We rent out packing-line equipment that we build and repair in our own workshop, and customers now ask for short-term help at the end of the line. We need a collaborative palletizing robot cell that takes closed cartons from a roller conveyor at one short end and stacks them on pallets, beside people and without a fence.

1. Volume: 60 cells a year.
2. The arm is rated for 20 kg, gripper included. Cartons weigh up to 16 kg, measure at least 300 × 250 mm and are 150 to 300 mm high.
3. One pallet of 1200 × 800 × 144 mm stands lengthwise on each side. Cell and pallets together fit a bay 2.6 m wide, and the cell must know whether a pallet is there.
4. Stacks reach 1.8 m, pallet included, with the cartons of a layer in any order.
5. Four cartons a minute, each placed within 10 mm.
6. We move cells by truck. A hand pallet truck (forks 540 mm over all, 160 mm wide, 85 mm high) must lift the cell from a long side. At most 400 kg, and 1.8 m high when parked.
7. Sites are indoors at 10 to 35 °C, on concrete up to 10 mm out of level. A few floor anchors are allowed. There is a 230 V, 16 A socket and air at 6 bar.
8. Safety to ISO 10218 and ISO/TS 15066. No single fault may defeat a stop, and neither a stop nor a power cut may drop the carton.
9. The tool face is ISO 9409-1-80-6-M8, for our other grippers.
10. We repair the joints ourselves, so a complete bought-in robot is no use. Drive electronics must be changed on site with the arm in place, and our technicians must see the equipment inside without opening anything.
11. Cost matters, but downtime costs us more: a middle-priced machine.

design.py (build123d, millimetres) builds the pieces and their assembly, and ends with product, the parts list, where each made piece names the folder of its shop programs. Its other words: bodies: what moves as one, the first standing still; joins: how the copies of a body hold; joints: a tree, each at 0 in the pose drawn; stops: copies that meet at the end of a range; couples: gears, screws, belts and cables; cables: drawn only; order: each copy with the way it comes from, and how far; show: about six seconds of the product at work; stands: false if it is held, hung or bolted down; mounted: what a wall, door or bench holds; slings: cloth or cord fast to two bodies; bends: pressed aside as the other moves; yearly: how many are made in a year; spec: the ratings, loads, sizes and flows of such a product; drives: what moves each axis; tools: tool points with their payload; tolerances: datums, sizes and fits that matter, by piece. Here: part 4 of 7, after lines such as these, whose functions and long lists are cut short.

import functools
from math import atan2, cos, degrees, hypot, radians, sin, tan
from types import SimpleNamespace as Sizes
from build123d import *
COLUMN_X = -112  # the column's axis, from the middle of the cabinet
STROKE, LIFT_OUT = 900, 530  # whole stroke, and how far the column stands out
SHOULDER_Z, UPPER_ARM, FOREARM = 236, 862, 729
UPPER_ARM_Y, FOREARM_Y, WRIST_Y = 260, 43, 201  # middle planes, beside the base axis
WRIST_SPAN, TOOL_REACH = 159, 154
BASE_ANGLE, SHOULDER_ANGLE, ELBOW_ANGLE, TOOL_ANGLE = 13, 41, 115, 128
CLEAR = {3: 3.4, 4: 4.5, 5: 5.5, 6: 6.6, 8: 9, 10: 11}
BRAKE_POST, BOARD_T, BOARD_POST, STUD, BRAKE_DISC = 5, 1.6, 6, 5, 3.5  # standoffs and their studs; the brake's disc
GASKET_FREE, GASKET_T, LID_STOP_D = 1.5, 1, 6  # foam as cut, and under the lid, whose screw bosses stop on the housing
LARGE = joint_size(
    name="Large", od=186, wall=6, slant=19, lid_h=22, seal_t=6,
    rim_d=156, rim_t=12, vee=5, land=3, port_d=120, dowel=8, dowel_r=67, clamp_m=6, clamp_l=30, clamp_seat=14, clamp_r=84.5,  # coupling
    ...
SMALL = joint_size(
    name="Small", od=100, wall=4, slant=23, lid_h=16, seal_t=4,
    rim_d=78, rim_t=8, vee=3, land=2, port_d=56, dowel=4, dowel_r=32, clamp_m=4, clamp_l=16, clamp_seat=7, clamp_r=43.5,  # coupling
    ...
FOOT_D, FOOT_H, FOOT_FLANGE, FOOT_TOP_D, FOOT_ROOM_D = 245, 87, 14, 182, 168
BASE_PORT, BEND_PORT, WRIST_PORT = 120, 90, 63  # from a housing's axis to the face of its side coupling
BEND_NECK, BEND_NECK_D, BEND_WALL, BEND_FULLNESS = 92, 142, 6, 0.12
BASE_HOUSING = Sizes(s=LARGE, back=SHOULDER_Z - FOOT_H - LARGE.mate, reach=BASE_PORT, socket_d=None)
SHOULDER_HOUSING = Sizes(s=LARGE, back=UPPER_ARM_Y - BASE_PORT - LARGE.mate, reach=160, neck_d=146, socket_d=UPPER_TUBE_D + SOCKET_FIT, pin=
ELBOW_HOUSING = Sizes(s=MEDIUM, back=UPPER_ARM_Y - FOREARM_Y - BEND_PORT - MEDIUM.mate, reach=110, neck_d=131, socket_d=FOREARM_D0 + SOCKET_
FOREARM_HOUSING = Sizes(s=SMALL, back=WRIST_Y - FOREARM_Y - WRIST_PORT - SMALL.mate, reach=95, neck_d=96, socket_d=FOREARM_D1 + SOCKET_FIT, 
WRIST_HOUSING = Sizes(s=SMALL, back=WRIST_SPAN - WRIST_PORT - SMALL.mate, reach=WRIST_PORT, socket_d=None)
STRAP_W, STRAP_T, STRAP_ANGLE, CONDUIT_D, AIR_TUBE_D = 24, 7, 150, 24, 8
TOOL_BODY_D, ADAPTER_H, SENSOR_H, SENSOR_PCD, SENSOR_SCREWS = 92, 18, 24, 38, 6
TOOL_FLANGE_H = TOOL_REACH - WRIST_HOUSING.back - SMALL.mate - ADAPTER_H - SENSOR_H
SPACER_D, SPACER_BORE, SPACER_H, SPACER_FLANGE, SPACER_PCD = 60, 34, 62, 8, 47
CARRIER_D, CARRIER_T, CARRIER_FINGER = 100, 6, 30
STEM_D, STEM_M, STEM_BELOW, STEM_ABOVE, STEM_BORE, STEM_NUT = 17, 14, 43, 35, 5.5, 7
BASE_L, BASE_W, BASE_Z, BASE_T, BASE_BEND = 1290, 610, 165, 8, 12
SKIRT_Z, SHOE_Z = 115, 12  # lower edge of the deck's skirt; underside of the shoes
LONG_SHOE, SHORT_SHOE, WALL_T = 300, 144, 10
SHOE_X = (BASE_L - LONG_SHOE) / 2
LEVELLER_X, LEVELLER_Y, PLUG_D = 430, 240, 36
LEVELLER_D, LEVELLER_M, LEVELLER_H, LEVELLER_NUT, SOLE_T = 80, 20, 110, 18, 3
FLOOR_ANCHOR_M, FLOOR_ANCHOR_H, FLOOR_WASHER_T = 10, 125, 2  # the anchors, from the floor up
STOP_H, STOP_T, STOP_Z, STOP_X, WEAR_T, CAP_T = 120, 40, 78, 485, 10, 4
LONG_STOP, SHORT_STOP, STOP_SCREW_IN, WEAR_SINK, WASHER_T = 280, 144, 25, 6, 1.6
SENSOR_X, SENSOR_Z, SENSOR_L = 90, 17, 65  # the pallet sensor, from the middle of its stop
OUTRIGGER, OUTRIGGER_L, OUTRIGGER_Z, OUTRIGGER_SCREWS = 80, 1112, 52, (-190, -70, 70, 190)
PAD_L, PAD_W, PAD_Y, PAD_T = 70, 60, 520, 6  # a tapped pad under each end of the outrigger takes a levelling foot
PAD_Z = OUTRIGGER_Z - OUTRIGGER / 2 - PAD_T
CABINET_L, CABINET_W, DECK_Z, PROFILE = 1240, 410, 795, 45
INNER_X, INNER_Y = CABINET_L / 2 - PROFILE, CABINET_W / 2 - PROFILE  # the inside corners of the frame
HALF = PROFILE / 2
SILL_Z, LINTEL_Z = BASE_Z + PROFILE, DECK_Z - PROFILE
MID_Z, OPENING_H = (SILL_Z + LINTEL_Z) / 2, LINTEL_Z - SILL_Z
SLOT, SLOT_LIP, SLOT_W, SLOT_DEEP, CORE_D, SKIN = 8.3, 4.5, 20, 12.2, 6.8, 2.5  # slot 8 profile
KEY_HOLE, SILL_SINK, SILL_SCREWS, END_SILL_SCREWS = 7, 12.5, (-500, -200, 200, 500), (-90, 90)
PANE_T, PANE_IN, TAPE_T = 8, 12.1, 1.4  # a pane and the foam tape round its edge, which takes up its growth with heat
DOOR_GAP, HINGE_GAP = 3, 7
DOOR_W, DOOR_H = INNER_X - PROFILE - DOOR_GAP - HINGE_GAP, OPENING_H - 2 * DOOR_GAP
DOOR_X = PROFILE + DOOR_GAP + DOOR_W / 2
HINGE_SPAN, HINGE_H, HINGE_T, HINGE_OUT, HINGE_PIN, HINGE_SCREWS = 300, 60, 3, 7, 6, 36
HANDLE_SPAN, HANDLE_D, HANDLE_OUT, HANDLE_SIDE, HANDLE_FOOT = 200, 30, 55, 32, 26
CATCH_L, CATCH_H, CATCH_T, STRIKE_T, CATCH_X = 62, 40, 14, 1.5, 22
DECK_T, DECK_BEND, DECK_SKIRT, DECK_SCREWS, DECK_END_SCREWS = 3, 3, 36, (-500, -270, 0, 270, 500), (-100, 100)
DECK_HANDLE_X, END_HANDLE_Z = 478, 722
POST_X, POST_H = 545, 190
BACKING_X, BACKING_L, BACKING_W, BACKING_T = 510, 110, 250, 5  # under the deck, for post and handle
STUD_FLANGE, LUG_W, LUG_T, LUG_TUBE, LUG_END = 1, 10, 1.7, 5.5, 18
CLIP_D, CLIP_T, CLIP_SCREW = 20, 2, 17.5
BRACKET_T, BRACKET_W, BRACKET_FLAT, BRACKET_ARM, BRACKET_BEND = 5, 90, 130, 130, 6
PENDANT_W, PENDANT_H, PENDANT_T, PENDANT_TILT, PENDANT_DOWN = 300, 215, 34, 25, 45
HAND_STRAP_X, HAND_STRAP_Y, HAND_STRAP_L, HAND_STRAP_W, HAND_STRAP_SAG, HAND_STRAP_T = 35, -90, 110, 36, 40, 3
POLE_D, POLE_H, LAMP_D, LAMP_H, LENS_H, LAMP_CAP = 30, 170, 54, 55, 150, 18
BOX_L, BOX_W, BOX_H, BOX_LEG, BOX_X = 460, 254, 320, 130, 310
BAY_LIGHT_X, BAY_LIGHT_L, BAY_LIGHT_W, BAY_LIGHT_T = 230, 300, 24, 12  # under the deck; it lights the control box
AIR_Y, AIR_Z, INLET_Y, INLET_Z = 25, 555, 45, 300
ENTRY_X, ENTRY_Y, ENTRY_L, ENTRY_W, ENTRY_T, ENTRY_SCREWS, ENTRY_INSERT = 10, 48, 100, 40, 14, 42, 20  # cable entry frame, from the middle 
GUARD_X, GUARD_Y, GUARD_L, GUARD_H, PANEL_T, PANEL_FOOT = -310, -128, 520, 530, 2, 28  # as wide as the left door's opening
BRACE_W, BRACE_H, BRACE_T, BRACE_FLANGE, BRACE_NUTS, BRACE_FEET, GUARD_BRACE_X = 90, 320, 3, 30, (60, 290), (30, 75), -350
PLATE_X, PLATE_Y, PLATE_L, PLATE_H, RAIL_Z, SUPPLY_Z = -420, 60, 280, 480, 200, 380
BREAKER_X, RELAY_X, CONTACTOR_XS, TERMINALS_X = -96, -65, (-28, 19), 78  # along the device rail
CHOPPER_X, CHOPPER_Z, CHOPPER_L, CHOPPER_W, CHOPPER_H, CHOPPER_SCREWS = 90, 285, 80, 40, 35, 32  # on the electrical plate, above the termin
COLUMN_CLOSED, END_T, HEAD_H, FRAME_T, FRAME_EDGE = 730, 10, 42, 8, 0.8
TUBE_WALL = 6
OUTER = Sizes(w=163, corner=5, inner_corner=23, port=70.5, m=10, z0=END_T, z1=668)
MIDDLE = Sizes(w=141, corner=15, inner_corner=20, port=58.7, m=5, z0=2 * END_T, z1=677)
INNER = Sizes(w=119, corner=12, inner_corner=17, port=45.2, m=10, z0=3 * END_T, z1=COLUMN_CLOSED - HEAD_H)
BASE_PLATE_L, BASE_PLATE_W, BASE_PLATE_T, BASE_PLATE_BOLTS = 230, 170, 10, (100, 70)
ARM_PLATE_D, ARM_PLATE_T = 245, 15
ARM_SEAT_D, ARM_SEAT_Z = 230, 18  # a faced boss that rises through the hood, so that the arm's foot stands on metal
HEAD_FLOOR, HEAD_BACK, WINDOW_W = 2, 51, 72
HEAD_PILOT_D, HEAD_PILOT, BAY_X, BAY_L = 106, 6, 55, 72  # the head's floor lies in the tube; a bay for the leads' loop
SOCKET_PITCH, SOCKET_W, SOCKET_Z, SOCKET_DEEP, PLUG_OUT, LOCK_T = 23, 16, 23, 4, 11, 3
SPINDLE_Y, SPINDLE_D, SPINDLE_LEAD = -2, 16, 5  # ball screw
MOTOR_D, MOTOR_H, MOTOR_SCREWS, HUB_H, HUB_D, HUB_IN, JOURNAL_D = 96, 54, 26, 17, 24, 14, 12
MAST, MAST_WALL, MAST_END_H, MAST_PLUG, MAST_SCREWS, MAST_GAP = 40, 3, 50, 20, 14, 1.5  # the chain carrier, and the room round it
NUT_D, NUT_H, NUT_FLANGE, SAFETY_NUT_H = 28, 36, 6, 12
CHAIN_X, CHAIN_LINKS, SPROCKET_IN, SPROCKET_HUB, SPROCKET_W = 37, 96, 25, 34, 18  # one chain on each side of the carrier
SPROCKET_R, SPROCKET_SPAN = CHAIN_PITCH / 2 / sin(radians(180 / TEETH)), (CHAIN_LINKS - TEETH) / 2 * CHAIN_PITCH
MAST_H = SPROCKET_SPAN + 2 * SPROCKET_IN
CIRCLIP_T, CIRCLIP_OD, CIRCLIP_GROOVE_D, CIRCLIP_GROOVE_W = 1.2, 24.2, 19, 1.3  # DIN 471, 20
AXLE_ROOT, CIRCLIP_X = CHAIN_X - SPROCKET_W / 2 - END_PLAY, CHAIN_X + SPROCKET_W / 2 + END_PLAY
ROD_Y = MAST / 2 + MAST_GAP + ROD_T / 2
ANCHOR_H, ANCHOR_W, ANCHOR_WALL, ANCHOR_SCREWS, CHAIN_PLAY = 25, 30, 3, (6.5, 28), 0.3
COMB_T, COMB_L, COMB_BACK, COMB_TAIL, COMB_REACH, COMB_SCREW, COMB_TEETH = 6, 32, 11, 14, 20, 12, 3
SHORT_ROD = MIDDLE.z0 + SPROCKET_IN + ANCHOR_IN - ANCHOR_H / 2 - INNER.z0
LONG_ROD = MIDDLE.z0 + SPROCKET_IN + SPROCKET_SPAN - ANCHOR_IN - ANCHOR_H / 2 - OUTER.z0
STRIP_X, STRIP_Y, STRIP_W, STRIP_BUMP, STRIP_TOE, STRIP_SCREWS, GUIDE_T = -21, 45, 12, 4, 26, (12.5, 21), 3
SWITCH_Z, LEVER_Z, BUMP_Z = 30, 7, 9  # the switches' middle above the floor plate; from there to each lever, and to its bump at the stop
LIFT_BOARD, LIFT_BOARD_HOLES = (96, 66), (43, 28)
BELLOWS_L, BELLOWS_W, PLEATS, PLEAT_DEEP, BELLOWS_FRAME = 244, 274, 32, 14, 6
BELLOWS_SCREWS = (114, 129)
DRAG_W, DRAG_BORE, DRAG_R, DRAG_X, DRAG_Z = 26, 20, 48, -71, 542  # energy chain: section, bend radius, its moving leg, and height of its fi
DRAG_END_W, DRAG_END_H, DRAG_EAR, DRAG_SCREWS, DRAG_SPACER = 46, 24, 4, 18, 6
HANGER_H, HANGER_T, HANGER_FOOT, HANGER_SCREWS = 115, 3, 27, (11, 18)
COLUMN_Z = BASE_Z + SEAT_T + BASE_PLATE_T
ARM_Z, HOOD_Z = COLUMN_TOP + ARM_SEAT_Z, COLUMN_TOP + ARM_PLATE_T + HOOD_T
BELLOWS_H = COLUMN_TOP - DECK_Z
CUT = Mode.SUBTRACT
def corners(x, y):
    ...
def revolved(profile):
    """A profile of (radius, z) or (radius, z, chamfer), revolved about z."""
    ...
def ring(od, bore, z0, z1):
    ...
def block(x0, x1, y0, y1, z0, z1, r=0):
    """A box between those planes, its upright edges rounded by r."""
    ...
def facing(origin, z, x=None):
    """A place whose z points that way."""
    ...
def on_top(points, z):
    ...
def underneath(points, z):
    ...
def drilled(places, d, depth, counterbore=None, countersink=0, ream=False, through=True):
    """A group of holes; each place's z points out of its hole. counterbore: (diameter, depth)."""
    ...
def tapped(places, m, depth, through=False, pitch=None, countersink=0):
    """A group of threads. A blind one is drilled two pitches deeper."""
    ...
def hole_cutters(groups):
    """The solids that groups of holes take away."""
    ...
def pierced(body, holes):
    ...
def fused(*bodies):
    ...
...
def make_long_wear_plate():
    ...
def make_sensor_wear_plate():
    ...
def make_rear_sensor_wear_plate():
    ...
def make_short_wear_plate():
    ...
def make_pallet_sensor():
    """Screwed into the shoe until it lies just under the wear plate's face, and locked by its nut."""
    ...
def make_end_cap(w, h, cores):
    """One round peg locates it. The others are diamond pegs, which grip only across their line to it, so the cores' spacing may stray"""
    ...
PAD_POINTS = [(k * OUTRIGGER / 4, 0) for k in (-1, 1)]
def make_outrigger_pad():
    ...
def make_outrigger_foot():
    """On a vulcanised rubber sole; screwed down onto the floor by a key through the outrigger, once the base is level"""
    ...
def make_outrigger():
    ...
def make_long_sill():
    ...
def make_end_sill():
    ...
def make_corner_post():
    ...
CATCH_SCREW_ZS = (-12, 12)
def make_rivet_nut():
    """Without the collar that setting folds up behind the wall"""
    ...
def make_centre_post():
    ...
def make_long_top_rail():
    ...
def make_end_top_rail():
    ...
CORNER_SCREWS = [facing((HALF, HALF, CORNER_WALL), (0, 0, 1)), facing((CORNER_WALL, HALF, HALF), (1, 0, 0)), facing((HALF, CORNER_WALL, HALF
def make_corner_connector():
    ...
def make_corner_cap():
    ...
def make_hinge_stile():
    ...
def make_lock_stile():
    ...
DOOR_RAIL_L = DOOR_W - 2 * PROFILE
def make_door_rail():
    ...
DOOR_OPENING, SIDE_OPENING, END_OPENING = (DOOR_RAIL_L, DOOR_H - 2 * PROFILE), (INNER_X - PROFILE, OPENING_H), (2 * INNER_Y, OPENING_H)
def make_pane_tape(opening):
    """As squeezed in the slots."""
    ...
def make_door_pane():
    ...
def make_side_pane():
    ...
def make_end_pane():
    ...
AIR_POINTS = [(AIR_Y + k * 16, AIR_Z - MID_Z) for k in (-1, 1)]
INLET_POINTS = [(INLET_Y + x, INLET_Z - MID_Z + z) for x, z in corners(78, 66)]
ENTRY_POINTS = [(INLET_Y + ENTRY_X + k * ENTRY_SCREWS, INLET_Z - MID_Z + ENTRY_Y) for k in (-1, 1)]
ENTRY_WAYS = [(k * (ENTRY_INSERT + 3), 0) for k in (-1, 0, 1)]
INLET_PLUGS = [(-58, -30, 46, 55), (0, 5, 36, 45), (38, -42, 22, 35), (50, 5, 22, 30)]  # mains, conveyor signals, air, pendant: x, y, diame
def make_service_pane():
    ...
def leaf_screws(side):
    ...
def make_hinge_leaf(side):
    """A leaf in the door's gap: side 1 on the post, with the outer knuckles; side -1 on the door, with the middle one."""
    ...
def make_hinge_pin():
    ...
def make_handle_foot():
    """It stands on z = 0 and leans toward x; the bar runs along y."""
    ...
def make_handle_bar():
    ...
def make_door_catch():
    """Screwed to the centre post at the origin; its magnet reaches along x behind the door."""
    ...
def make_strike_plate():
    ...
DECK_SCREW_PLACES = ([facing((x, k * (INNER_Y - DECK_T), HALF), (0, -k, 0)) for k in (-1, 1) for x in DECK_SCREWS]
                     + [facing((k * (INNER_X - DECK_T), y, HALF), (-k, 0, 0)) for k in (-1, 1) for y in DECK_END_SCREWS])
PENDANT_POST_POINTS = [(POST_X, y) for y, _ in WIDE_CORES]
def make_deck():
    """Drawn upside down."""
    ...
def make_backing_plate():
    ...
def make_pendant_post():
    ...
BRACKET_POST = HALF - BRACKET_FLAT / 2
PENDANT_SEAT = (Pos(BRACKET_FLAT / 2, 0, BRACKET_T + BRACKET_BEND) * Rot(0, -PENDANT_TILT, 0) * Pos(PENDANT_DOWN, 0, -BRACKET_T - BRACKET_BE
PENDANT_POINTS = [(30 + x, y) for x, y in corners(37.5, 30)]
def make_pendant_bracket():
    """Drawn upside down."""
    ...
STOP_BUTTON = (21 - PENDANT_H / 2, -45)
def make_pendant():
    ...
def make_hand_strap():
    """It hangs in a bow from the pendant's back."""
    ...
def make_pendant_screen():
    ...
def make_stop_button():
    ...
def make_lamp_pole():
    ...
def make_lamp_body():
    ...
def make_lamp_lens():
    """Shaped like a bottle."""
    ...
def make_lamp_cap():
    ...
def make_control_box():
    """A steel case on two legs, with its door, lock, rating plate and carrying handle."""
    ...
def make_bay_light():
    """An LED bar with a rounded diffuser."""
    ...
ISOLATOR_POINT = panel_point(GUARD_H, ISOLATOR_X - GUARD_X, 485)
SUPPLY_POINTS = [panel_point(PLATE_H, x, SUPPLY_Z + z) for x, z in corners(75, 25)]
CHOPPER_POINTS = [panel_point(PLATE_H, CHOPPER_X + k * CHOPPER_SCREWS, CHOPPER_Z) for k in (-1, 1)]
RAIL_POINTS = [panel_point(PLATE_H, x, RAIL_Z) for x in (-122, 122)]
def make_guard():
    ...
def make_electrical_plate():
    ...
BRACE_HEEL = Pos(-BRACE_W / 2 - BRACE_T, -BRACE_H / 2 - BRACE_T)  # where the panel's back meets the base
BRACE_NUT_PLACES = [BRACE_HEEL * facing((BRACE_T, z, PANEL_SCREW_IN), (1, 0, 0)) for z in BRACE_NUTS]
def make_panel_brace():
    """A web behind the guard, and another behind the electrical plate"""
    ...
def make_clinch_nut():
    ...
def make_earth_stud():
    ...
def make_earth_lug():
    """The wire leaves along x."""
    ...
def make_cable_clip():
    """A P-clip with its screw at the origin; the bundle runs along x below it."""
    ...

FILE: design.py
def make_isolator():
    return fused(block(-24, 24, -24, 24, PANEL_T, 45, 3), ring(22, 0, -8, PANEL_T))


def make_isolator_knob():
    return fused(ring(56, 22, -9, 0), ring(44, 0, -12, -9), block(-5, 5, -20, 20, -17, -12, 2))


def supply_holes():
    return [tapped(underneath(corners(75, 25), 0), 4, 7)]


def make_power_supply():
    with BuildPart() as supply:
        add(pierced(block(-112.5, 112.5, -62, 62, 0, 41), supply_holes()))
        add([block(-112.5, -95, -62, 62, 20, 41), Pos(60, 0) * ring(60, 22, 39, 41)], mode=CUT)  # terminal step and fan
    return supply.part


def make_terminal_cover():
    """Over the supply's terminal step, with ways for the mains lead and the 24 V pair"""
    with BuildPart() as cover:
        add(block(-112.5, -95, -62, 62, 20, 38))
        add([block(-111, -95, -60.5, 60.5, 20, 36.5), block(-112.5, -111, -44.5, -35.5, 20, 30), block(-111, -97, -62, -60.5, 20, 28)], mode=CUT)
    return cover.part


def chopper_holes():
    return [tapped(underneath([(k * CHOPPER_SCREWS, 0) for k in (-1, 1)], 0), 4, 7)]


def make_braking_chopper():
    """It burns what the lift's motor feeds back in lowering and stopping, which the supply can't take"""
    return pierced(block(-CHOPPER_L / 2, CHOPPER_L / 2, -CHOPPER_W / 2, CHOPPER_W / 2, 0, CHOPPER_H), chopper_holes())


def make_device_rail():
    """35 mm top-hat rail."""
    with BuildPart() as rail:
        add([block(-130, 130, -13.5, 13.5, 0, 7.5), block(-130, 130, -17.5, 17.5, 6.5, 7.5)])
        add(block(-130, 130, -12.5, 12.5, 1, 7.5), mode=CUT)
        add(hole_cutters([drilled(on_top([(x, 0) for x, _ in RAIL_POINTS], 1), CLEAR[4], 1)]), mode=CUT)
    return rail.part


def make_rail_device(width, height, depth):
    """A module that clips over the lips of the rail."""
    w = width / 2
    with BuildPart() as device:
        add([block(-w, w, -height / 2, height / 2, 4, 0.7 * depth), block(-w, w, -22.5, 22.5, 4, depth)])
        add([block(-w, w, -17.5, 17.5, 6.5, 7.5), block(-w, w, -15, 15, 4, 7.5)], mode=CUT)
    return device.part


def air_unit_holes():
    return [tapped(on_top([(x - AIR_Y, 0) for x, _ in AIR_POINTS], 0), 5, 13)]


def make_air_unit():
    """Shut-off valve, filter and regulator behind the pane, which lies on z = 0; y is up."""
    stack = revolved([(0, -130), (6, -130), (6, -118), (19, -112), (19, -20), (14, 20), (14, 45), (18, 45), (18, 100, 4), (0, 100)])
    return pierced(fused(block(-55, 30, -22, 22, -44, 0, 4), facing((0, 0, -22), (0, 1, 0)) * stack, facing((-40, 0, -22), (0, 1, 0)) * ring(22, 0, 0, 40)), air_unit_holes())


def inlet_box_holes():
    return [tapped(on_top([(x - INLET_Y, y + MID_Z - INLET_Z) for x, y in INLET_POINTS + ENTRY_POINTS], 0), 5, 13)]


def make_inlet_box():
    return pierced(block(-88, 88, -76, 76, -36, 0, 6), inlet_box_holes())


def make_cable_entry_frame():
    """Three ways for further leads, shut by blind inserts."""
    with BuildPart() as frame:
        extrude(rounded(ENTRY_L, ENTRY_W, 4), amount=ENTRY_T)
        chamfer(frame.faces().sort_by(Axis.Z)[-1].edges(), 1)
        with BuildSketch(Plane.XY.offset(ENTRY_T)):
            with Locations(*ENTRY_WAYS):
                RectangleRounded(ENTRY_INSERT, ENTRY_INSERT, 2)
        extrude(amount=-3, mode=CUT)
        with GridLocations(2 * ENTRY_SCREWS, 0, 2, 1):
            Hole(CLEAR[5] / 2)
    return frame.part


def make_inlet_plug(d, length):
    return revolved([(0, 0), (d / 2, 0), (d / 2, 0.6 * length), (d / 3, 0.7 * length), (d / 4, length), (0, length)])


# ================================================================ Where the arm's links and joints lie
FOOT_AT, HOOD_AT = Pos(COLUMN_X, 0, ARM_Z), Pos(COLUMN_X, 0, HOOD_Z)
BASE_AT = FOOT_AT * Rot(0, 0, BASE_ANGLE)
UPPER_AT = BASE_AT * Pos(0, UPPER_ARM_Y, SHOULDER_Z) * Rot(0, -SHOULDER_ANGLE, 0)  # z along the link
BEND_AT = UPPER_AT * Pos(0, 0, UPPER_ARM) * Rot(0, 0, -90)
FORE_AT = UPPER_AT * Pos(0, FOREARM_Y - UPPER_ARM_Y, UPPER_ARM) * Rot(0, -ELBOW_ANGLE, 0)
WRIST_AT = FORE_AT * Pos(0, WRIST_Y - FOREARM_Y, FOREARM) * Rot(0, SHOULDER_ANGLE + ELBOW_ANGLE + 90, 0)
HAND_AT = WRIST_AT * Pos(0, 0, WRIST_SPAN) * Rot(0, 90, 0)  # z points down
ADAPTER_AT = HAND_AT * Pos(0, 0, WRIST_HOUSING.back + SMALL.mate) * Rot(0, 0, BASE_ANGLE + TOOL_ANGLE)
SENSOR_AT = ADAPTER_AT * Pos(0, 0, ADAPTER_H)
TOOL_FLANGE_AT = SENSOR_AT * Pos(0, 0, SENSOR_H)
WRIST_2_AT = WRIST_AT * facing((0, 0, WRIST_HOUSING.back), (0, 0, 1), (0, -1, 0))
WRIST_3_AT = HAND_AT * Pos(0, 0, WRIST_HOUSING.back)


def arm_joint(name, h, number, at, port, case_on, output_on):
    """at: the frame of its housing; port: the face that its output is clamped to; number: its place among the joints of its size."""
    return Sizes(name=name, h=h, s=h.s, number=number, at=at, port=port, out=port * Pos(0, 0, -h.s.mate), case_on=case_on, output_on=output_on,
                 lid=at * lid_plane(h.s, h.back).location)


ARM = [
    arm_joint("base", BASE_HOUSING, 0, BASE_AT * facing((0, 0, FOOT_H + LARGE.mate), (0, 0, -1), (0, 1, 0)), FOOT_AT * FOOT_PORT, "turret", "top stage"),
    arm_joint("shoulder", SHOULDER_HOUSING, 1, UPPER_AT * facing((0, -SHOULDER_HOUSING.back, 0), (0, -1, 0), (0, 0, 1)),
              BASE_AT * facing((0, BASE_PORT, SHOULDER_Z), (0, -1, 0)), "upper arm", "turret"),
    arm_joint("elbow", ELBOW_HOUSING, 0, FORE_AT * facing((0, ELBOW_HOUSING.back, 0), (0, 1, 0), (0, 0, 1)), BEND_AT * BEND_PORT_PLACE, "forearm", "upper arm"),
    arm_joint("wrist 1", FOREARM_HOUSING, 0, FORE_AT * facing((0, FOREARM_HOUSING.back, FOREARM), (0, 1, 0), (0, 0, -1)),
              WRIST_2_AT * port_place(WRIST_HOUSING), "forearm", "wrist link 1"),
    arm_joint("wrist 2", WRIST_HOUSING, 1, WRIST_2_AT, WRIST_3_AT * port_place(WRIST_HOUSING), "wrist link 1", "wrist link 2"),
    arm_joint("wrist 3", WRIST_HOUSING, 2, WRIST_3_AT, ADAPTER_AT, "wrist link 2", "tool"),
]
BASE, SHOULDER, ELBOW, WRIST_1, WRIST_2, WRIST_3 = ARM
LARGE_JOINTS, MEDIUM_JOINTS, SMALL_JOINTS = ARM[:2], ARM[2:3], ARM[3:]
GRIPPER_AT = TOOL_FLANGE_AT * Pos(0, 0, TOOL_FLANGE_H)
CUP_CARRIER_AT = GRIPPER_AT * Pos(0, 0, SPACER_H)
STEMS_AT = [CUP_CARRIER_AT * Pos(x, y, CARRIER_T) for x, y in CUP_POINTS]
ELBOWS_AT = [p * Rot(0, 0, tube[0]) * Pos(0, 0, -STEM_ABOVE) * Rot(180, 0, 0) for p, tube in zip(STEMS_AT, CUP_TUBES)]
UPPER_STRAP_AT = FORE_AT * Pos(0, 0, ELBOW_HOUSING.reach) * Rot(0, 0, STRAP_ANGLE)
LOWER_STRAP_AT = FORE_AT * Pos(0, 0, FOREARM - FOREARM_HOUSING.reach - STRAP_W) * Rot(0, 0, STRAP_ANGLE)
FLIP = Rot(180, 0, 0)


def each(*levels):
    """Every combination of places, outermost first; a level is one place or a list of them."""
    out = [Location()]
    for level in levels:
        out = [a * b for a in out for b in (level if isinstance(level, list) else [level])]
    return out


def placed(piece, *levels):
    return [place * piece for place in each(*levels)]


def cases(joints):
    return [j.at for j in joints]


def outputs(joints):
    return [j.out for j in joints]


def lids(joints):
    return [j.lid * Pos(0, 0, GASKET_T) for j in joints]


def clamps(joints):
    return each([j.port * Rot(0, 0, 90) for j in joints], BOTH_WAYS)


def clamp_screw(s):
    return facing((s.clamp_r, s.clamp_seat, 0), (0, 1, 0))


def socket_pins(mouth, neck_d):
    return each(mouth, pin_places(neck_d - 1))


UPPER_PINS_AT = socket_pins(SHOULDER.at * port_place(SHOULDER.h), SHOULDER.h.neck_d) + socket_pins(BEND_AT * Pos(0, 0, -BEND_NECK), BEND_NECK_D)
FOREARM_PINS_AT = [pin for j in (ELBOW, WRIST_1) for pin in socket_pins(j.at * port_place(j.h), j.h.neck_d)]


# ================================================================ Where the column's and the cabinet's pieces lie
BOTH_WAYS = [Rot(0, 0, 0), Rot(0, 0, 180)]
FOUR_WAYS = [Rot(0, 0, 90 * k) for k in range(4)]
COLUMN_AT = Pos(COLUMN_X, 0, COLUMN_Z)
MIDDLE_AT, TOP_AT = COLUMN_AT * Pos(0, 0, LIFT_OUT / 2), COLUMN_AT * Pos(0, 0, LIFT_OUT)
HEAD_AT = TOP_AT * Pos(0, 0, INNER.z1)
HUB_AT = TOP_AT * Pos(0, SPINDLE_Y, HUB_Z)
MAST_AT = MIDDLE_AT * Pos(0, SPINDLE_Y, MIDDLE.z0)
CARRIER_ENDS_AT = [MAST_AT, MAST_AT * Pos(0, 0, MAST_H) * Rot(0, 180, 0)]
SPROCKETS_AT = [MAST_AT * facing((k * CHAIN_X, 0, SPROCKET_IN + z), (1, 0, 0), (0, 0, 1)) for k in (1, -1) for z in (0, SPROCKET_SPAN)]
LONG_ROD_AT, SHORT_ROD_AT = COLUMN_AT * Pos(*LONG_ROD_POINT, OUTER.z0), TOP_AT * Pos(*SHORT_ROD_POINT, INNER.z0) * Rot(0, 0, 180)
ANCHORS_AT = [at * Pos(0, -ROD_Y, length + ANCHOR_H / 2) for at, length in ((LONG_ROD_AT, LONG_ROD), (SHORT_ROD_AT, SHORT_ROD))]
COMBS_AT = each(ANCHORS_AT[0], COMB_SEATS) + each(ANCHORS_AT[1], COMB_SEATS[::-1])
CIRCLIPS_AT = each(MAST_AT, [Pos(0, 0, z) for z in (0, SPROCKET_SPAN)], AXLES, Pos(0, 0, CIRCLIP_X + CIRCLIP_GROOVE_W - CIRCLIP_T))
SLIDERS_AT = (each(MIDDLE_AT, FOUR_WAYS, Pos(0, MIDDLE.w / 2, MIDDLE.z0)) + each(TOP_AT, FOUR_WAYS, Pos(0, INNER.w / 2, INNER.z0))
              + each(COLUMN_AT, FOUR_WAYS, Pos(0, OUTER.w / 2 - TUBE_WALL, OUTER.z1) * FLIP) + each(MIDDLE_AT, FOUR_WAYS, Pos(0, MIDDLE.w / 2 - TUBE_WALL, MIDDLE.z1) * FLIP))
DRAWER_AT = HEAD_AT * Pos(0, 0, HEAD_FLOOR)
LIFT_BOARD_AT = DRAWER_AT * Pos(0, 0, BOARD_POST) * Rot(0, 0, -90)
DRAG_ENDS_AT = [COLUMN_AT * facing((DRAG_X + 2 * DRAG_R, DRAG_Y, DRAG_Z), (0, 1, 0)), TOP_AT * facing((DRAG_X, DRAG_Y, COLUMN_CLOSED - HANGER_H + DRAG_END_H / 2), (0, 1, 0))]


def stop_places(x):
    """A pallet stop on each long side: z points at the pallet, y up."""
    return [facing((x, side * BASE_W / 2, STOP_Z), (0, side, 0), (-side, 0, 0)) for side in (-1, 1)]


def stop_rail_place(length):
    return facing((CAP_T - length / 2, 0, STOP_T / 2), (1, 0, 0), (0, 0, -1))


def both_ends(length, cores=((0, 0),), out=0):
    return underneath(cores, -out) + on_top(cores, length + out)


SENSOR_STOPS, PLAIN_STOPS, SHORT_STOPS = stop_places(-STOP_X), stop_places(STOP_X), stop_places(0)
# Both sensors look at the pallet's corner block next to the outrigger; the rear rails are turned end for end
SENSOR_SEATS = [stop * Pos(k * SENSOR_X, SENSOR_Z) for stop, k in zip(SENSOR_STOPS, (-1, 1))]
LONG_RAIL_SEATS = [seat for front, rear in (SENSOR_STOPS, PLAIN_STOPS) for seat in (front, rear * Pos(0, 0, STOP_T) * Rot(0, 180, 0))]
LONG_RAILS_AT, SHORT_RAILS_AT = each(LONG_RAIL_SEATS, stop_rail_place(LONG_STOP)), each(SHORT_STOPS, stop_rail_place(SHORT_STOP))
STOP_CAPS_AT = each(LONG_RAILS_AT, both_ends(LONG_STOP - 2 * CAP_T)) + each(SHORT_RAILS_AT, both_ends(SHORT_STOP - 2 * CAP_T))
STOP_SCREWS_AT = [p for stops, length in ((SENSOR_STOPS + PLAIN_STOPS, LONG_STOP), (SHORT_STOPS, SHORT_STOP))
                  for p in each(stops, on_top([(x, 0) for x in stop_screws(length)], STOP_T + WEAR_T - WEAR_SINK + WASHER_T))]
PALLET_SENSORS_AT = each(SENSOR_SEATS, Pos(0, 0, STOP_T + WEAR_T - 1))
OUTRIGGER_AT = facing((-(BASE_L + OUTRIGGER) / 2, -OUTRIGGER_L / 2, OUTRIGGER_Z), (0, 1, 0))
OUTRIGGER_WASHERS_AT = [facing((-BASE_L / 2 - OUTRIGGER, y, OUTRIGGER_Z), (-1, 0, 0)) for y in OUTRIGGER_SCREWS]
PADS_AT = [Pos(-(BASE_L + OUTRIGGER) / 2, k * PAD_Y, PAD_Z) for k in (-1, 1)]
LONG_SILLS_AT = each(BOTH_WAYS, facing((-INNER_X, -INNER_Y - HALF, BASE_Z + HALF), (1, 0, 0), (0, 0, 1)))
END_SILLS_AT = each(BOTH_WAYS, facing((INNER_X + HALF, -INNER_Y, BASE_Z + HALF), (0, 1, 0), (0, 0, 1)))
CENTRE_POSTS_AT = each(BOTH_WAYS, Pos(0, -INNER_Y - HALF, SILL_Z))
CORNERS_AT = [Pos(x, y) * turn for (x, y), turn in zip(corners(INNER_X, INNER_Y), FOUR_WAYS)]
SILL_CONNECTORS_AT = each(LONG_SILLS_AT, both_ends(2 * INNER_X, out=SLOT_LIP)) + each(END_SILLS_AT, both_ends(2 * INNER_Y, out=SLOT_LIP))
POST_CONNECTORS_AT = each(CENTRE_POSTS_AT, both_ends(OPENING_H, WIDE_CORES, SLOT_LIP))
CORNER_SCREWS_AT = each(CORNERS_AT, Pos(0, 0, LINTEL_Z), CORNER_SCREWS)
SIDE_PANES_AT = [facing((k * (INNER_X + PROFILE) / 2, INNER_Y + HALF + PANE_T / 2, MID_Z), (0, -1, 0)) for k in (1, -1)]
SERVICE_PANE_AT, END_PANE_AT = each(BOTH_WAYS, facing((INNER_X + HALF - PANE_T / 2, 0, MID_Z), (1, 0, 0)))
AIR_UNIT_AT, INLET_AT = SERVICE_PANE_AT * Pos(AIR_Y, AIR_Z - MID_Z), SERVICE_PANE_AT * Pos(INLET_Y, INLET_Z - MID_Z)
PLUGS_AT = [INLET_AT * Pos(x, y) for x, y, _, _ in INLET_PLUGS]
DOORS_AT = each(Pos(0, -INNER_Y - HALF, MID_Z), [Rot(0, 0, 0), Rot(0, 180, 0)])  # right, left: x runs from the centre post to the hinges
LOCK_STILE_X, HINGE_STILE_X = DOOR_X - DOOR_W / 2 + HALF, DOOR_X + DOOR_W / 2 - HALF
DOOR_RAILS_AT = each(DOORS_AT, [facing((DOOR_X - DOOR_RAIL_L / 2, 0, k * (DOOR_H / 2 - HALF)), (1, 0, 0), (0, 0, 1)) for k in (-1, 1)])
DOOR_CONNECTORS_AT = each(DOOR_RAILS_AT, both_ends(DOOR_RAIL_L, out=SLOT_LIP))
HINGES_AT = each(DOORS_AT, [Pos(INNER_X - HINGE_GAP / 2, -HALF - HINGE_OUT, k * HINGE_SPAN / 2) for k in (-1, 1)])
CATCHES_AT = each(DOORS_AT, facing((CATCH_X, HALF, 0), (0, 1, 0)))
HANDLES_AT = each(DOORS_AT, facing((LOCK_STILE_X, -HALF, 0), (0, -1, 0))) + [
    facing((DECK_HANDLE_X, 0, DECK_Z), (0, 0, 1), (-1, 0, 0)), facing((INNER_X + HALF + PANE_T / 2, 0, END_HANDLE_Z), (1, 0, 0), (0, 0, -1))]
HANDLE_FEET = [(0, k * HANDLE_SPAN / 2) for k in (-1, 1)]
DECK_AT = Pos(0, 0, DECK_Z) * FLIP
CLIP_PLACE = DECK_SCREW_PLACES[DECK_SCREWS.index(0)]  # the middle screw at the rear holds the cable clip too
CLIP_AT = DECK_AT * CLIP_PLACE
DECK_SCREWS_AT = [DECK_AT * p * Pos(0, 0, CLIP_T * (p is CLIP_PLACE)) for p in DECK_SCREW_PLACES]
BACKING_Z = DECK_Z - DECK_T - BACKING_T
BRACKET_Z = DECK_Z + POST_H + BRACKET_T
BRACKET_AT = Pos(POST_X - BRACKET_POST, 0, BRACKET_Z) * FLIP
PENDANT_AT = BRACKET_AT * PENDANT_SEAT
LAMP_AT = Pos(POST_X, 0, BRACKET_Z + POLE_H)
GUARD_AT = facing((GUARD_X, GUARD_Y, BASE_Z + GUARD_H / 2 + PANEL_T), (0, -1, 0))
PLATE_AT = facing((PLATE_X, PLATE_Y + PANEL_T, BASE_Z + PLATE_H / 2 + PANEL_T), (0, -1, 0))
ISOLATOR_AT = GUARD_AT * Pos(*ISOLATOR_POINT, PANEL_T) * FLIP
BRACES_AT = [facing((x, y, BASE_Z), (1, 0, 0)) * BRACE_HEEL.inverse() for x, y in BRACE_HEELS]
# On the base, the guard and the deck's backing plate
EARTHS_AT = [Pos(-470, -40, BASE_Z), facing((-430, GUARD_Y, BASE_Z + 40), (0, 1, 0), (0, 0, 1)), facing((BACKING_X - 10, 60, BACKING_Z), (0, 0, -1))]
SUPPLY_AT, RAIL_AT = [facing((PLATE_X, PLATE_Y, BASE_Z + z), (0, -1, 0)) for z in (SUPPLY_Z, RAIL_Z)]
CHOPPER_AT = facing((PLATE_X + CHOPPER_X, PLATE_Y, BASE_Z + CHOPPER_Z), (0, -1, 0))


if __name__ == "__main__":
    assembly = Compound(children=[
        # Base
        Pos(0, 0, BASE_Z) * FLIP * make_base_deck(),  # Base deck-1
        *placed(make_long_shoe(), BOTH_WAYS, Pos(SHOE_X, 0, SHOE_Z)),  # Long shoe
        Pos(0, 0, SHOE_Z) * make_short_shoe(),  # Short shoe-1
        *placed(make_end_wall(), BOTH_WAYS, facing((BASE_L / 2 - WALL_T, 0, 0), (1, 0, 0))),  # End wall
        *placed(make_cross_wall(), BOTH_WAYS, [facing((x, 0, 0), (1, 0, 0)) for x in (BASE_L / 2 - LONG_SHOE + BASE_T, SHORT_SHOE / 2 - BASE_T - WALL_T)]),  # Cross wall
        Pos(COLUMN_X, 0, BASE_Z) * make_column_seat(),  # Column seat-1

        *placed(make_nut(LEVELLER_M, 30, LEVELLER_NUT), on_top(corners(LEVELLER_X, LEVELLER_Y), SHOE_Z + BASE_T)),  # Weld nut
        *placed(make_levelling_foot(), on_top(corners(LEVELLER_X, LEVELLER_Y), 0)),  # Levelling foot
        *placed(make_floor_anchor(), on_top(corners(LEVELLER_X, LEVELLER_Y), 0)),  # Floor anchor
        *placed(ring(20, 10.5, 0, FLOOR_WASHER_T), on_top(corners(LEVELLER_X, LEVELLER_Y), LEVELLER_H)),  # Floor washer
        *placed(make_nut(FLOOR_ANCHOR_M, 16, 8.4), on_top(corners(LEVELLER_X, LEVELLER_Y), LEVELLER_H + FLOOR_WASHER_T)),  # Floor nut
        *placed(make_hole_plug(), on_top(corners(LEVELLER_X, LEVELLER_Y), BASE_Z)),  # Hole plug
        *placed(make_long_stop_rail(), LONG_RAILS_AT),  # Long stop rail
        *placed(make_short_stop_rail(), SHORT_RAILS_AT),  # Short stop rail
        *placed(make_end_cap(STOP_T, STOP_H, STOP_CORES), STOP_CAPS_AT),  # Stop end cap
        SENSOR_STOPS[0] * Pos(0, 0, STOP_T) * make_sensor_wear_plate(),  # Sensor wear plate-1
        SENSOR_STOPS[1] * Pos(0, 0, STOP_T) * make_rear_sensor_wear_plate(),  # Rear sensor wear plate-1
        *placed(make_long_wear_plate(), PLAIN_STOPS, Pos(0, 0, STOP_T)),  # Long wear plate
        *placed(make_short_wear_plate(), SHORT_STOPS, Pos(0, 0, STOP_T)),  # Short wear plate
        *placed(make_button_screw(8, 55), STOP_SCREWS_AT),  # Wear plate screw
        *placed(ring(16, 8.4, 0, WASHER_T), STOP_SCREWS_AT, Pos(0, 0, -WASHER_T)),  # Wear plate washer
        *placed(make_pallet_sensor(), PALLET_SENSORS_AT),  # Pallet sensor
        *placed(ring(23, 18, 0, 4), SENSOR_SEATS),  # Sensor lock nut
        *placed(make_grommet(BASE_T), on_top(SENSOR_WAYS, BASE_Z)),  # Base grommet
        OUTRIGGER_AT * make_outrigger(),  # Outrigger-1
        *placed(make_end_cap(OUTRIGGER, OUTRIGGER, OUTRIGGER_CORES), OUTRIGGER_AT, both_ends(OUTRIGGER_L)),  # Outrigger end cap
        *placed(ring(16, 8.4, 0, WASHER_T), OUTRIGGER_WASHERS_AT),  # Outrigger washer
        *placed(make_cap_screw(8, 90), OUTRIGGER_WASHERS_AT, Pos(0, 0, WASHER_T)),  # Outrigger screw
        *placed(make_outrigger_pad(), PADS_AT),  # Outrigger pad
        *placed(make_sunk_screw(5, 25), PADS_AT, underneath(PAD_POINTS, 0)),  # Pad screw
        *placed(make_outrigger_foot(), PADS_AT, Pos(0, 0, -PAD_Z)),  # Outrigger foot

        # Cabinet frame
        *placed(make_long_sill(), LONG_SILLS_AT),  # Long sill
        *placed(make_end_sill(), END_SILLS_AT),  # End sill
        *placed(make_sunk_screw(8, 45), on_top(SILL_POINTS, SILL_Z - SILL_SINK)),  # Sill screw
        *placed(make_button_screw(8, 20), SILL_CONNECTORS_AT),  # Sill connector screw
        *placed(make_centre_post(), CENTRE_POSTS_AT),  # Centre post
        *placed(make_button_screw(8, 20), POST_CONNECTORS_AT),  # Post connector screw
        *placed(make_corner_post(), CORNERS_AT, Pos(0, 0, BASE_Z)),  # Corner post
        *placed(make_long_top_rail(), BOTH_WAYS, facing((INNER_X, -INNER_Y, LINTEL_Z), (-1, 0, 0), (0, -1, 0))),  # Long top rail
        *placed(make_end_top_rail(), BOTH_WAYS, facing((INNER_X, INNER_Y, LINTEL_Z), (0, -1, 0))),  # End top rail
        *placed(make_corner_connector(), CORNERS_AT, Pos(0, 0, LINTEL_Z)),  # Corner bracket
        *placed(make_button_screw(8, 20), CORNER_SCREWS_AT),  # Corner screw
        *placed(make_corner_cap(), CORNERS_AT, Pos(0, 0, LINTEL_Z)),  # Corner cap
        *placed(make_side_pane(), SIDE_PANES_AT),  # Side pane
        *placed(make_pane_tape(SIDE_OPENING), SIDE_PANES_AT),  # Side pane tape
        END_PANE_AT * make_end_pane(),  # End pane-1
        SERVICE_PANE_AT * make_service_pane(),  # Service pane-1
        *placed(make_pane_tape(END_OPENING), [END_PANE_AT, SERVICE_PANE_AT]),  # End pane tape
        DECK_AT * make_deck(),  # Deck-1
        *placed(make_button_screw(5, 25), DECK_SCREWS_AT),  # Deck screw
        CLIP_AT * make_cable_clip(),  # Cable clip-1
        Pos(BACKING_X, 0, BACKING_Z) * make_backing_plate(),  # Backing plate-1
        Pos(POST_X, 0, DECK_Z) * make_grommet(DECK_T + BACKING_T),  # Deck grommet-1
        Pos(BAY_LIGHT_X, 0, DECK_Z - DECK_T) * FLIP * make_bay_light(),  # Bay light-1

        # Doors and handles
        *placed(make_hinge_stile(), DOORS_AT, Pos(HINGE_STILE_X, 0, -DOOR_H / 2)),  # Hinge stile
        *placed(make_lock_stile(), DOORS_AT, Pos(LOCK_STILE_X, 0, -DOOR_H / 2)),  # Lock stile
        *placed(make_door_rail(), DOOR_RAILS_AT),  # Door rail
        *placed(make_button_screw(8, 20), DOOR_CONNECTORS_AT),  # Door connector screw
        *placed(make_door_pane(), DOORS_AT, facing((DOOR_X, PANE_T / 2, 0), (0, -1, 0))),  # Door pane
        *placed(make_pane_tape(DOOR_OPENING), DOORS_AT, facing((DOOR_X, PANE_T / 2, 0), (0, -1, 0))),  # Door pane tape
        *placed(make_hinge_leaf(1), HINGES_AT),  # Post hinge leaf
        *placed(make_hinge_leaf(-1), HINGES_AT),  # Door hinge leaf
        *placed(make_hinge_pin(), [Pos(p.position) for p in HINGES_AT]),  # Hinge pin
        *placed(make_sunk_screw(5, 25), HINGES_AT, leaf_screws(1)),  # Post hinge screw
        *placed(make_sunk_screw(5, 25), HINGES_AT, leaf_screws(-1)),  # Door hinge screw
        *placed(make_door_catch(), CATCHES_AT),  # Magnetic catch
        *placed(make_rivet_nut(), CATCHES_AT, on_top([(0, y) for y in CATCH_SCREW_ZS], 0)),  # Rivet nut
        *placed(make_cap_screw(4, 25), CATCHES_AT, on_top([(0, y) for y in CATCH_SCREW_ZS], CATCH_T)),  # Catch screw
        *placed(make_strike_plate(), CATCHES_AT),  # Strike plate
        *placed(make_handle_foot(), HANDLES_AT, on_top(HANDLE_FEET, 0)),  # Handle foot
        *placed(make_handle_bar(), HANDLES_AT, facing((HANDLE_SIDE, 0, HANDLE_OUT), (0, 1, 0))),  # Handle bar
        *placed(make_button_screw(8, 20), HANDLES_AT[:2], underneath(HANDLE_FEET, -SKIN)),  # Door handle screw
        *placed(make_button_screw(8, 25), HANDLES_AT[2], underneath(HANDLE_FEET, -DECK_T - BACKING_T)),  # Deck handle screw
        *placed(make_button_screw(8, 25), HANDLES_AT[3], underneath(HANDLE_FEET, -PANE_T)),  # End handle screw

        # Pendant, lamp and controls
        Pos(POST_X, 0, DECK_Z) * Rot(0, 0, 90) * make_pendant_post(),  # Pendant post-1
        *placed(make_button_screw(8, 25), underneath(PENDANT_POST_POINTS, BACKING_Z) + on_top(PENDANT_POST_POINTS, BRACKET_Z)),  # Pendant post screw
        BRACKET_AT * make_pendant_bracket(),  # Pendant bracket-1
        PENDANT_AT * make_pendant(),  # Pendant-1
        PENDANT_AT * make_pendant_screen(),  # Pendant screen-1
        PENDANT_AT * Pos(HAND_STRAP_X, HAND_STRAP_Y) * make_hand_strap(),  # Hand strap-1
        PENDANT_AT * Pos(*STOP_BUTTON, PENDANT_T) * make_stop_button(),  # Emergency stop button-1
        *placed(make_button_screw(5, 16), PENDANT_AT, underneath(PENDANT_POINTS, -BRACKET_T)),  # Pendant screw
        Pos(POST_X, 0, BRACKET_Z) * make_lamp_pole(),  # Lamp pole-1
        Pos(POST_X, 0, BRACKET_Z - BRACKET_T) * FLIP * make_nut(16, 22, 8),  # Pole lock nut-1
        LAMP_AT * make_lamp_body(),  # Signal lamp-1
        LAMP_AT * Pos(0, 0, LAMP_H) * make_lamp_lens(),  # Lamp lens-1
        LAMP_AT * Pos(0, 0, LAMP_H + LENS_H) * make_lamp_cap(),  # Lamp cap-1
        Pos(BOX_X, 0, BASE_Z) * make_control_box(),  # Control box-1
        *placed(make_button_screw(8, 12), on_top(BOX_POINTS, BASE_Z + 4)),  # Control box screw
        GUARD_AT * make_guard(),  # Guard-1
        PLATE_AT * make_electrical_plate(),  # Electrical plate-1
        *placed(make_button_screw(5, 10), on_top(GUARD_POINTS + PLATE_POINTS, BASE_Z + PANEL_T)),  # Panel screw
        *placed(make_panel_brace(), BRACES_AT),  # Panel brace
        *placed(make_button_screw(5, 10), on_top(BRACE_POINTS[0] + BRACE_POINTS[1], BASE_Z + BRACE_T)),  # Brace foot screw
        *placed(make_clinch_nut(), BRACES_AT, BRACE_NUT_PLACES),  # Brace nut
        *placed(make_button_screw(4, 8), BRACES_AT, BRACE_NUT_PLACES, Pos(0, 0, -BRACE_T - PANEL_T) * FLIP),  # Brace screw
        *placed(make_earth_stud(), EARTHS_AT),  # Earth stud
        *placed(make_earth_lug(), EARTHS_AT, Pos(0, 0, STUD_FLANGE)),  # Earth lug
        *placed(make_lock_nut(), EARTHS_AT, Pos(0, 0, STUD_FLANGE + LUG_T)),  # Earth nut
        ISOLATOR_AT * make_isolator(),  # Isolator-1
        ISOLATOR_AT * make_isolator_knob(),  # Isolator knob-1
        SUPPLY_AT * make_power_supply(),  # Power supply-1
        SUPPLY_AT * make_terminal_cover(),  # Terminal cover-1
        *placed(make_button_screw(4, 6), PLATE_AT, underneath(SUPPLY_POINTS, 0)),  # Supply screw
        CHOPPER_AT * make_braking_chopper(),  # Braking chopper-1
        *placed(make_button_screw(4, 6), PLATE_AT, underneath(CHOPPER_POINTS, 0)),  # Chopper screw
        RAIL_AT * make_device_rail(),  # Device rail-1
        *placed(make_button_screw(4, 6), PLATE_AT, on_top(RAIL_POINTS, PANEL_T + 1)),  # Device rail screw
        *placed(make_clinch_nut(), PLATE_AT, underneath(RAIL_POINTS, 0)),  # Device rail nut
        RAIL_AT * Pos(BREAKER_X, 0) * make_rail_device(36, 85, 72),  # Circuit breaker-1
        RAIL_AT * Pos(RELAY_X, 0) * make_rail_device(22.5, 100, 115),  # Safety relay-1
        *placed(make_rail_device(45, 78, 95), RAIL_AT, [Pos(x, 0) for x in CONTACTOR_XS]),  # Contactor
        RAIL_AT * Pos(TERMINALS_X, 0) * make_rail_device(62, 60, 48),  # Terminal block-1
        AIR_UNIT_AT * make_air_unit(),  # Air unit-1
        INLET_AT * make_inlet_box(),  # Inlet box-1
        PLUGS_AT[0] * make_inlet_plug(*INLET_PLUGS[0][2:]),  # Mains plug-1
        PLUGS_AT[1] * make_inlet_plug(*INLET_PLUGS[1][2:]),  # Signal plug-1
        PLUGS_AT[2] * make_inlet_plug(*INLET_PLUGS[2][2:]),  # Air coupling-1
        PLUGS_AT[3] * make_inlet_plug(*INLET_PLUGS[3][2:]),  # Pendant plug-1
        *placed(make_button_screw(5, 20), SERVICE_PANE_AT, on_top(AIR_POINTS + INLET_POINTS, PANE_T)),  # Service screw
        INLET_AT * Pos(ENTRY_X, ENTRY_Y, PANE_T) * make_cable_entry_frame(),  # Cable entry frame-1
        *placed(make_cap_screw(5, 30), SERVICE_PANE_AT, on_top(ENTRY_POINTS, PANE_T + ENTRY_T)),  # Entry frame screw

        # Lifting column
        COLUMN_AT * Pos(0, 0, -BASE_PLATE_T) * make_column_base_plate(),  # Column base plate-1
        *placed(make_cap_screw(10, 25), COLUMN_AT, on_top(corners(*BASE_PLATE_BOLTS), 0)),  # Column seat bolt
        *placed(make_sunk_screw(10, 45), COLUMN_AT, underneath(ports(OUTER), -BASE_PLATE_T)),  # Column foot screw
        COLUMN_AT * make_end_plate(),  # End plate-1
        COLUMN_AT * Pos(0, 0, OUTER.z0) * make_outer_tube(),  # Outer tube-1
        MIDDLE_AT * Pos(0, 0, MIDDLE.z0) * make_middle_tube(),  # Middle tube-1
        TOP_AT * Pos(0, 0, INNER.z0) * make_inner_tube(),  # Inner tube-1
        *placed(make_slider(), SLIDERS_AT),  # Slider
        COLUMN_AT * Pos(0, 0, OUTER.z1) * make_outer_top_frame(),  # Outer top frame-1
        MIDDLE_AT * Pos(0, 0, MIDDLE.z1) * make_middle_top_frame(),  # Middle top frame-1
        *placed(make_cap_screw(5, 12), COLUMN_AT, on_top(frame_ports(OUTER), OUTER.z1 + FRAME_T - 5)),  # Outer frame screw
        *placed(make_cap_screw(5, 12), MIDDLE_AT, on_top(frame_ports(MIDDLE), MIDDLE.z1 + FRAME_T - 5)),  # Middle frame screw
        MIDDLE_AT * Pos(0, 0, MIDDLE.z0 - END_T) * make_middle_floor_plate(),  # Middle floor plate-1
        *placed(make_sunk_screw(5, 20), MIDDLE_AT, underneath(ports(MIDDLE) + MAST_POINTS, MIDDLE.z0 - END_T)),  # Middle floor screw
        TOP_AT * Pos(0, 0, INNER.z0 - END_T) * make_inner_floor_plate(),  # Inner floor plate-1
        *placed(make_sunk_screw(10, 30), TOP_AT, underneath(ports(INNER), INNER.z0 - END_T)),  # Inner floor screw
        HEAD_AT * make_column_head(),  # Column head-1
        HEAD_AT * Pos(0, 0, -HEAD_PILOT) * make_gear_motor(),  # Lift gear motor-1
        HUB_AT * make_gear_motor_hub(),  # Lift gear output-1
        *placed(make_sunk_screw(5, 16), HEAD_AT, on_top(MOTOR_POINTS, HEAD_FLOOR)),  # Lift motor screw
        HUB_AT * make_spindle(),  # Spindle-1
        HUB_AT * facing((HUB_D / 2, 0, HUB_H / 2), (1, 0, 0), (0, 0, 1)) * make_spindle_pin(),  # Spindle pin-1
        MAST_AT * Pos(0, 0, MAST_H) * make_spindle_nut(),  # Spindle nut-1
        MAST_AT * Pos(0, 0, MAST_H) * make_safety_nut(),  # Safety nut-1
        *placed(make_sunk_screw(5, 20), MAST_AT, on_top(corners(MAST_SCREWS, MAST_SCREWS), MAST_H + NUT_FLANGE)),  # Nut flange screw
        MAST_AT * Pos(0, 0, MAST_END_H) * make_carrier_tube(),  # Carrier tube-1
        *placed(make_carrier_end(), CARRIER_ENDS_AT),  # Carrier end
        *placed(make_sunk_screw(4, 8), CARRIER_ENDS_AT, facing((0, MAST / 2, MAST_END_H + MAST_PLUG / 2), (0, 1, 0))),  # Carrier screw
        *placed(make_sprocket(), SPROCKETS_AT),  # Sprocket
        *placed(make_circlip(), CIRCLIPS_AT),  # Sprocket circlip
        *placed(make_chain(), SPROCKETS_AT[::2]),  # Chain
        *placed(make_chain_anchor(), ANCHORS_AT),  # Chain anchor
        *placed(make_chain_comb(), COMBS_AT),  # Chain comb
        *placed(make_cap_screw(5, 16), COMBS_AT, Pos(-COMB_SCREW, 0, COMB_T)),  # Comb screw
        *placed(make_cap_screw(6, 35), ANCHORS_AT, on_top(ANCHOR_POINTS, ANCHOR_H / 2)),  # Anchor screw
        LONG_ROD_AT * make_long_rod(),  # Long rod-1
        LONG_ROD_AT * Pos(0, 0, -END_T) * FLIP * make_sunk_screw(8, 25),  # Long rod screw-1
        SHORT_ROD_AT * make_short_rod(),  # Short rod-1
        SHORT_ROD_AT * Pos(0, 0, -END_T) * FLIP * make_sunk_screw(6, 20),  # Short rod screw-1
        MIDDLE_AT * facing((STRIP_X, STRIP_Y, MIDDLE.z0 - STRIP_FOOT), (0, -1, 0), (0, 0, 1)) * make_limit_strip(),  # Limit strip-1
        *placed(make_cap_screw(4, 10), MIDDLE_AT, on_top(STRIP_POINTS, MIDDLE.z0 + PANEL_T)),  # Limit strip screw
        TOP_AT * Pos(0, 0, INNER.z0) * make_strip_guide(),  # Strip guide-1
        TOP_AT * Pos(0, 0, INNER.z0) * make_limit_switches(),  # Limit switch-1
        *placed(make_switch_lever(), TOP_AT, Pos(*SWITCH_FACE, INNER.z0 + SWITCH_Z), [Location(), FLIP], Pos(0, 0, LEVER_Z)),  # Limit switch lever
        *placed(make_cap_screw(4, 12), TOP_AT, on_top(SWITCH_POINTS, INNER.z0 + GUIDE_T + 2)),  # Limit switch screw

        DRAWER_AT * make_board_drawer(),  # Board drawer-1
        *placed(ring(4, 3, -4, 0), DRAWER_AT, on_top(DRAWER_BOSSES, BOARD_POST)),  # Drawer insert
        LIFT_BOARD_AT * make_lift_board(),  # Lift board-1
        *placed(make_button_screw(3, 6), LIFT_BOARD_AT, on_top(corners(*LIFT_BOARD_HOLES), BOARD_T)),  # Lift board screw
        DRAWER_AT * make_socket_plate(),  # Socket plate-1
        *placed(make_cap_screw(3, 10), DRAWER_AT, drawer_screws(SOCKET_FACE)),  # Socket plate screw
        *placed(make_column_plug(), DRAWER_AT, [Pos(x, 0) for x in PLUG_XS]),  # Column plug
        DRAWER_AT * make_cable_lock(),  # Cable lock-1
        *placed(make_cap_screw(3, 20), DRAWER_AT, lock_screw(SOCKET_FACE + PLUG_OUT + LOCK_T)),  # Cable lock screw
        TOP_AT * Pos(0, 0, COLUMN_CLOSED) * make_arm_plate(),  # Arm plate-1
        *placed(make_sunk_screw(10, 80), TOP_AT, on_top(ports(INNER), COLUMN_CLOSED + ARM_SEAT_Z)),  # Arm plate screw
        TOP_AT * facing((DRAG_X, DRAG_Y, COLUMN_CLOSED - HANGER_TOP), (0, -1, 0)) * make_drag_hanger(),  # Drag hanger-1
        *placed(make_button_screw(6, 12), TOP_AT, underneath(HANGER_POINTS, COLUMN_CLOSED - HANGER_T)),  # Hanger screw
        DRAG_ENDS_AT[0] * Pos(0, 0, -DRAG_SPACER) * make_drag_spacer(),  # Drag spacer-1
        *placed(make_drag_end(), DRAG_ENDS_AT),  # Energy chain end
        *placed(make_cap_screw(4, 16), DRAG_ENDS_AT[0], on_top(DRAG_POINTS, DRAG_EAR)),  # Fixed end screw
        *placed(make_cap_screw(4, 8), DRAG_ENDS_AT[1], on_top(DRAG_POINTS, DRAG_EAR)),  # Moving end screw
        Pos(COLUMN_X, 0, DECK_Z) * make_bellows(),  # Bellows-1
        Pos(COLUMN_X, 0, DECK_Z) * make_bellows_frame(0),  # Lower bellows frame-1
        Pos(COLUMN_X, 0, DECK_Z + BELLOWS_H - BELLOWS_FRAME) * make_bellows_frame(ARM_PLATE_T),  # Upper bellows frame-1
        *placed(make_button_screw(5, 8), Pos(COLUMN_X, 0), underneath(corners(*BELLOWS_SCREWS), DECK_Z - DECK_T)),  # Bellows screw
        HOOD_AT * FLIP * make_hood(),  # Hood-1
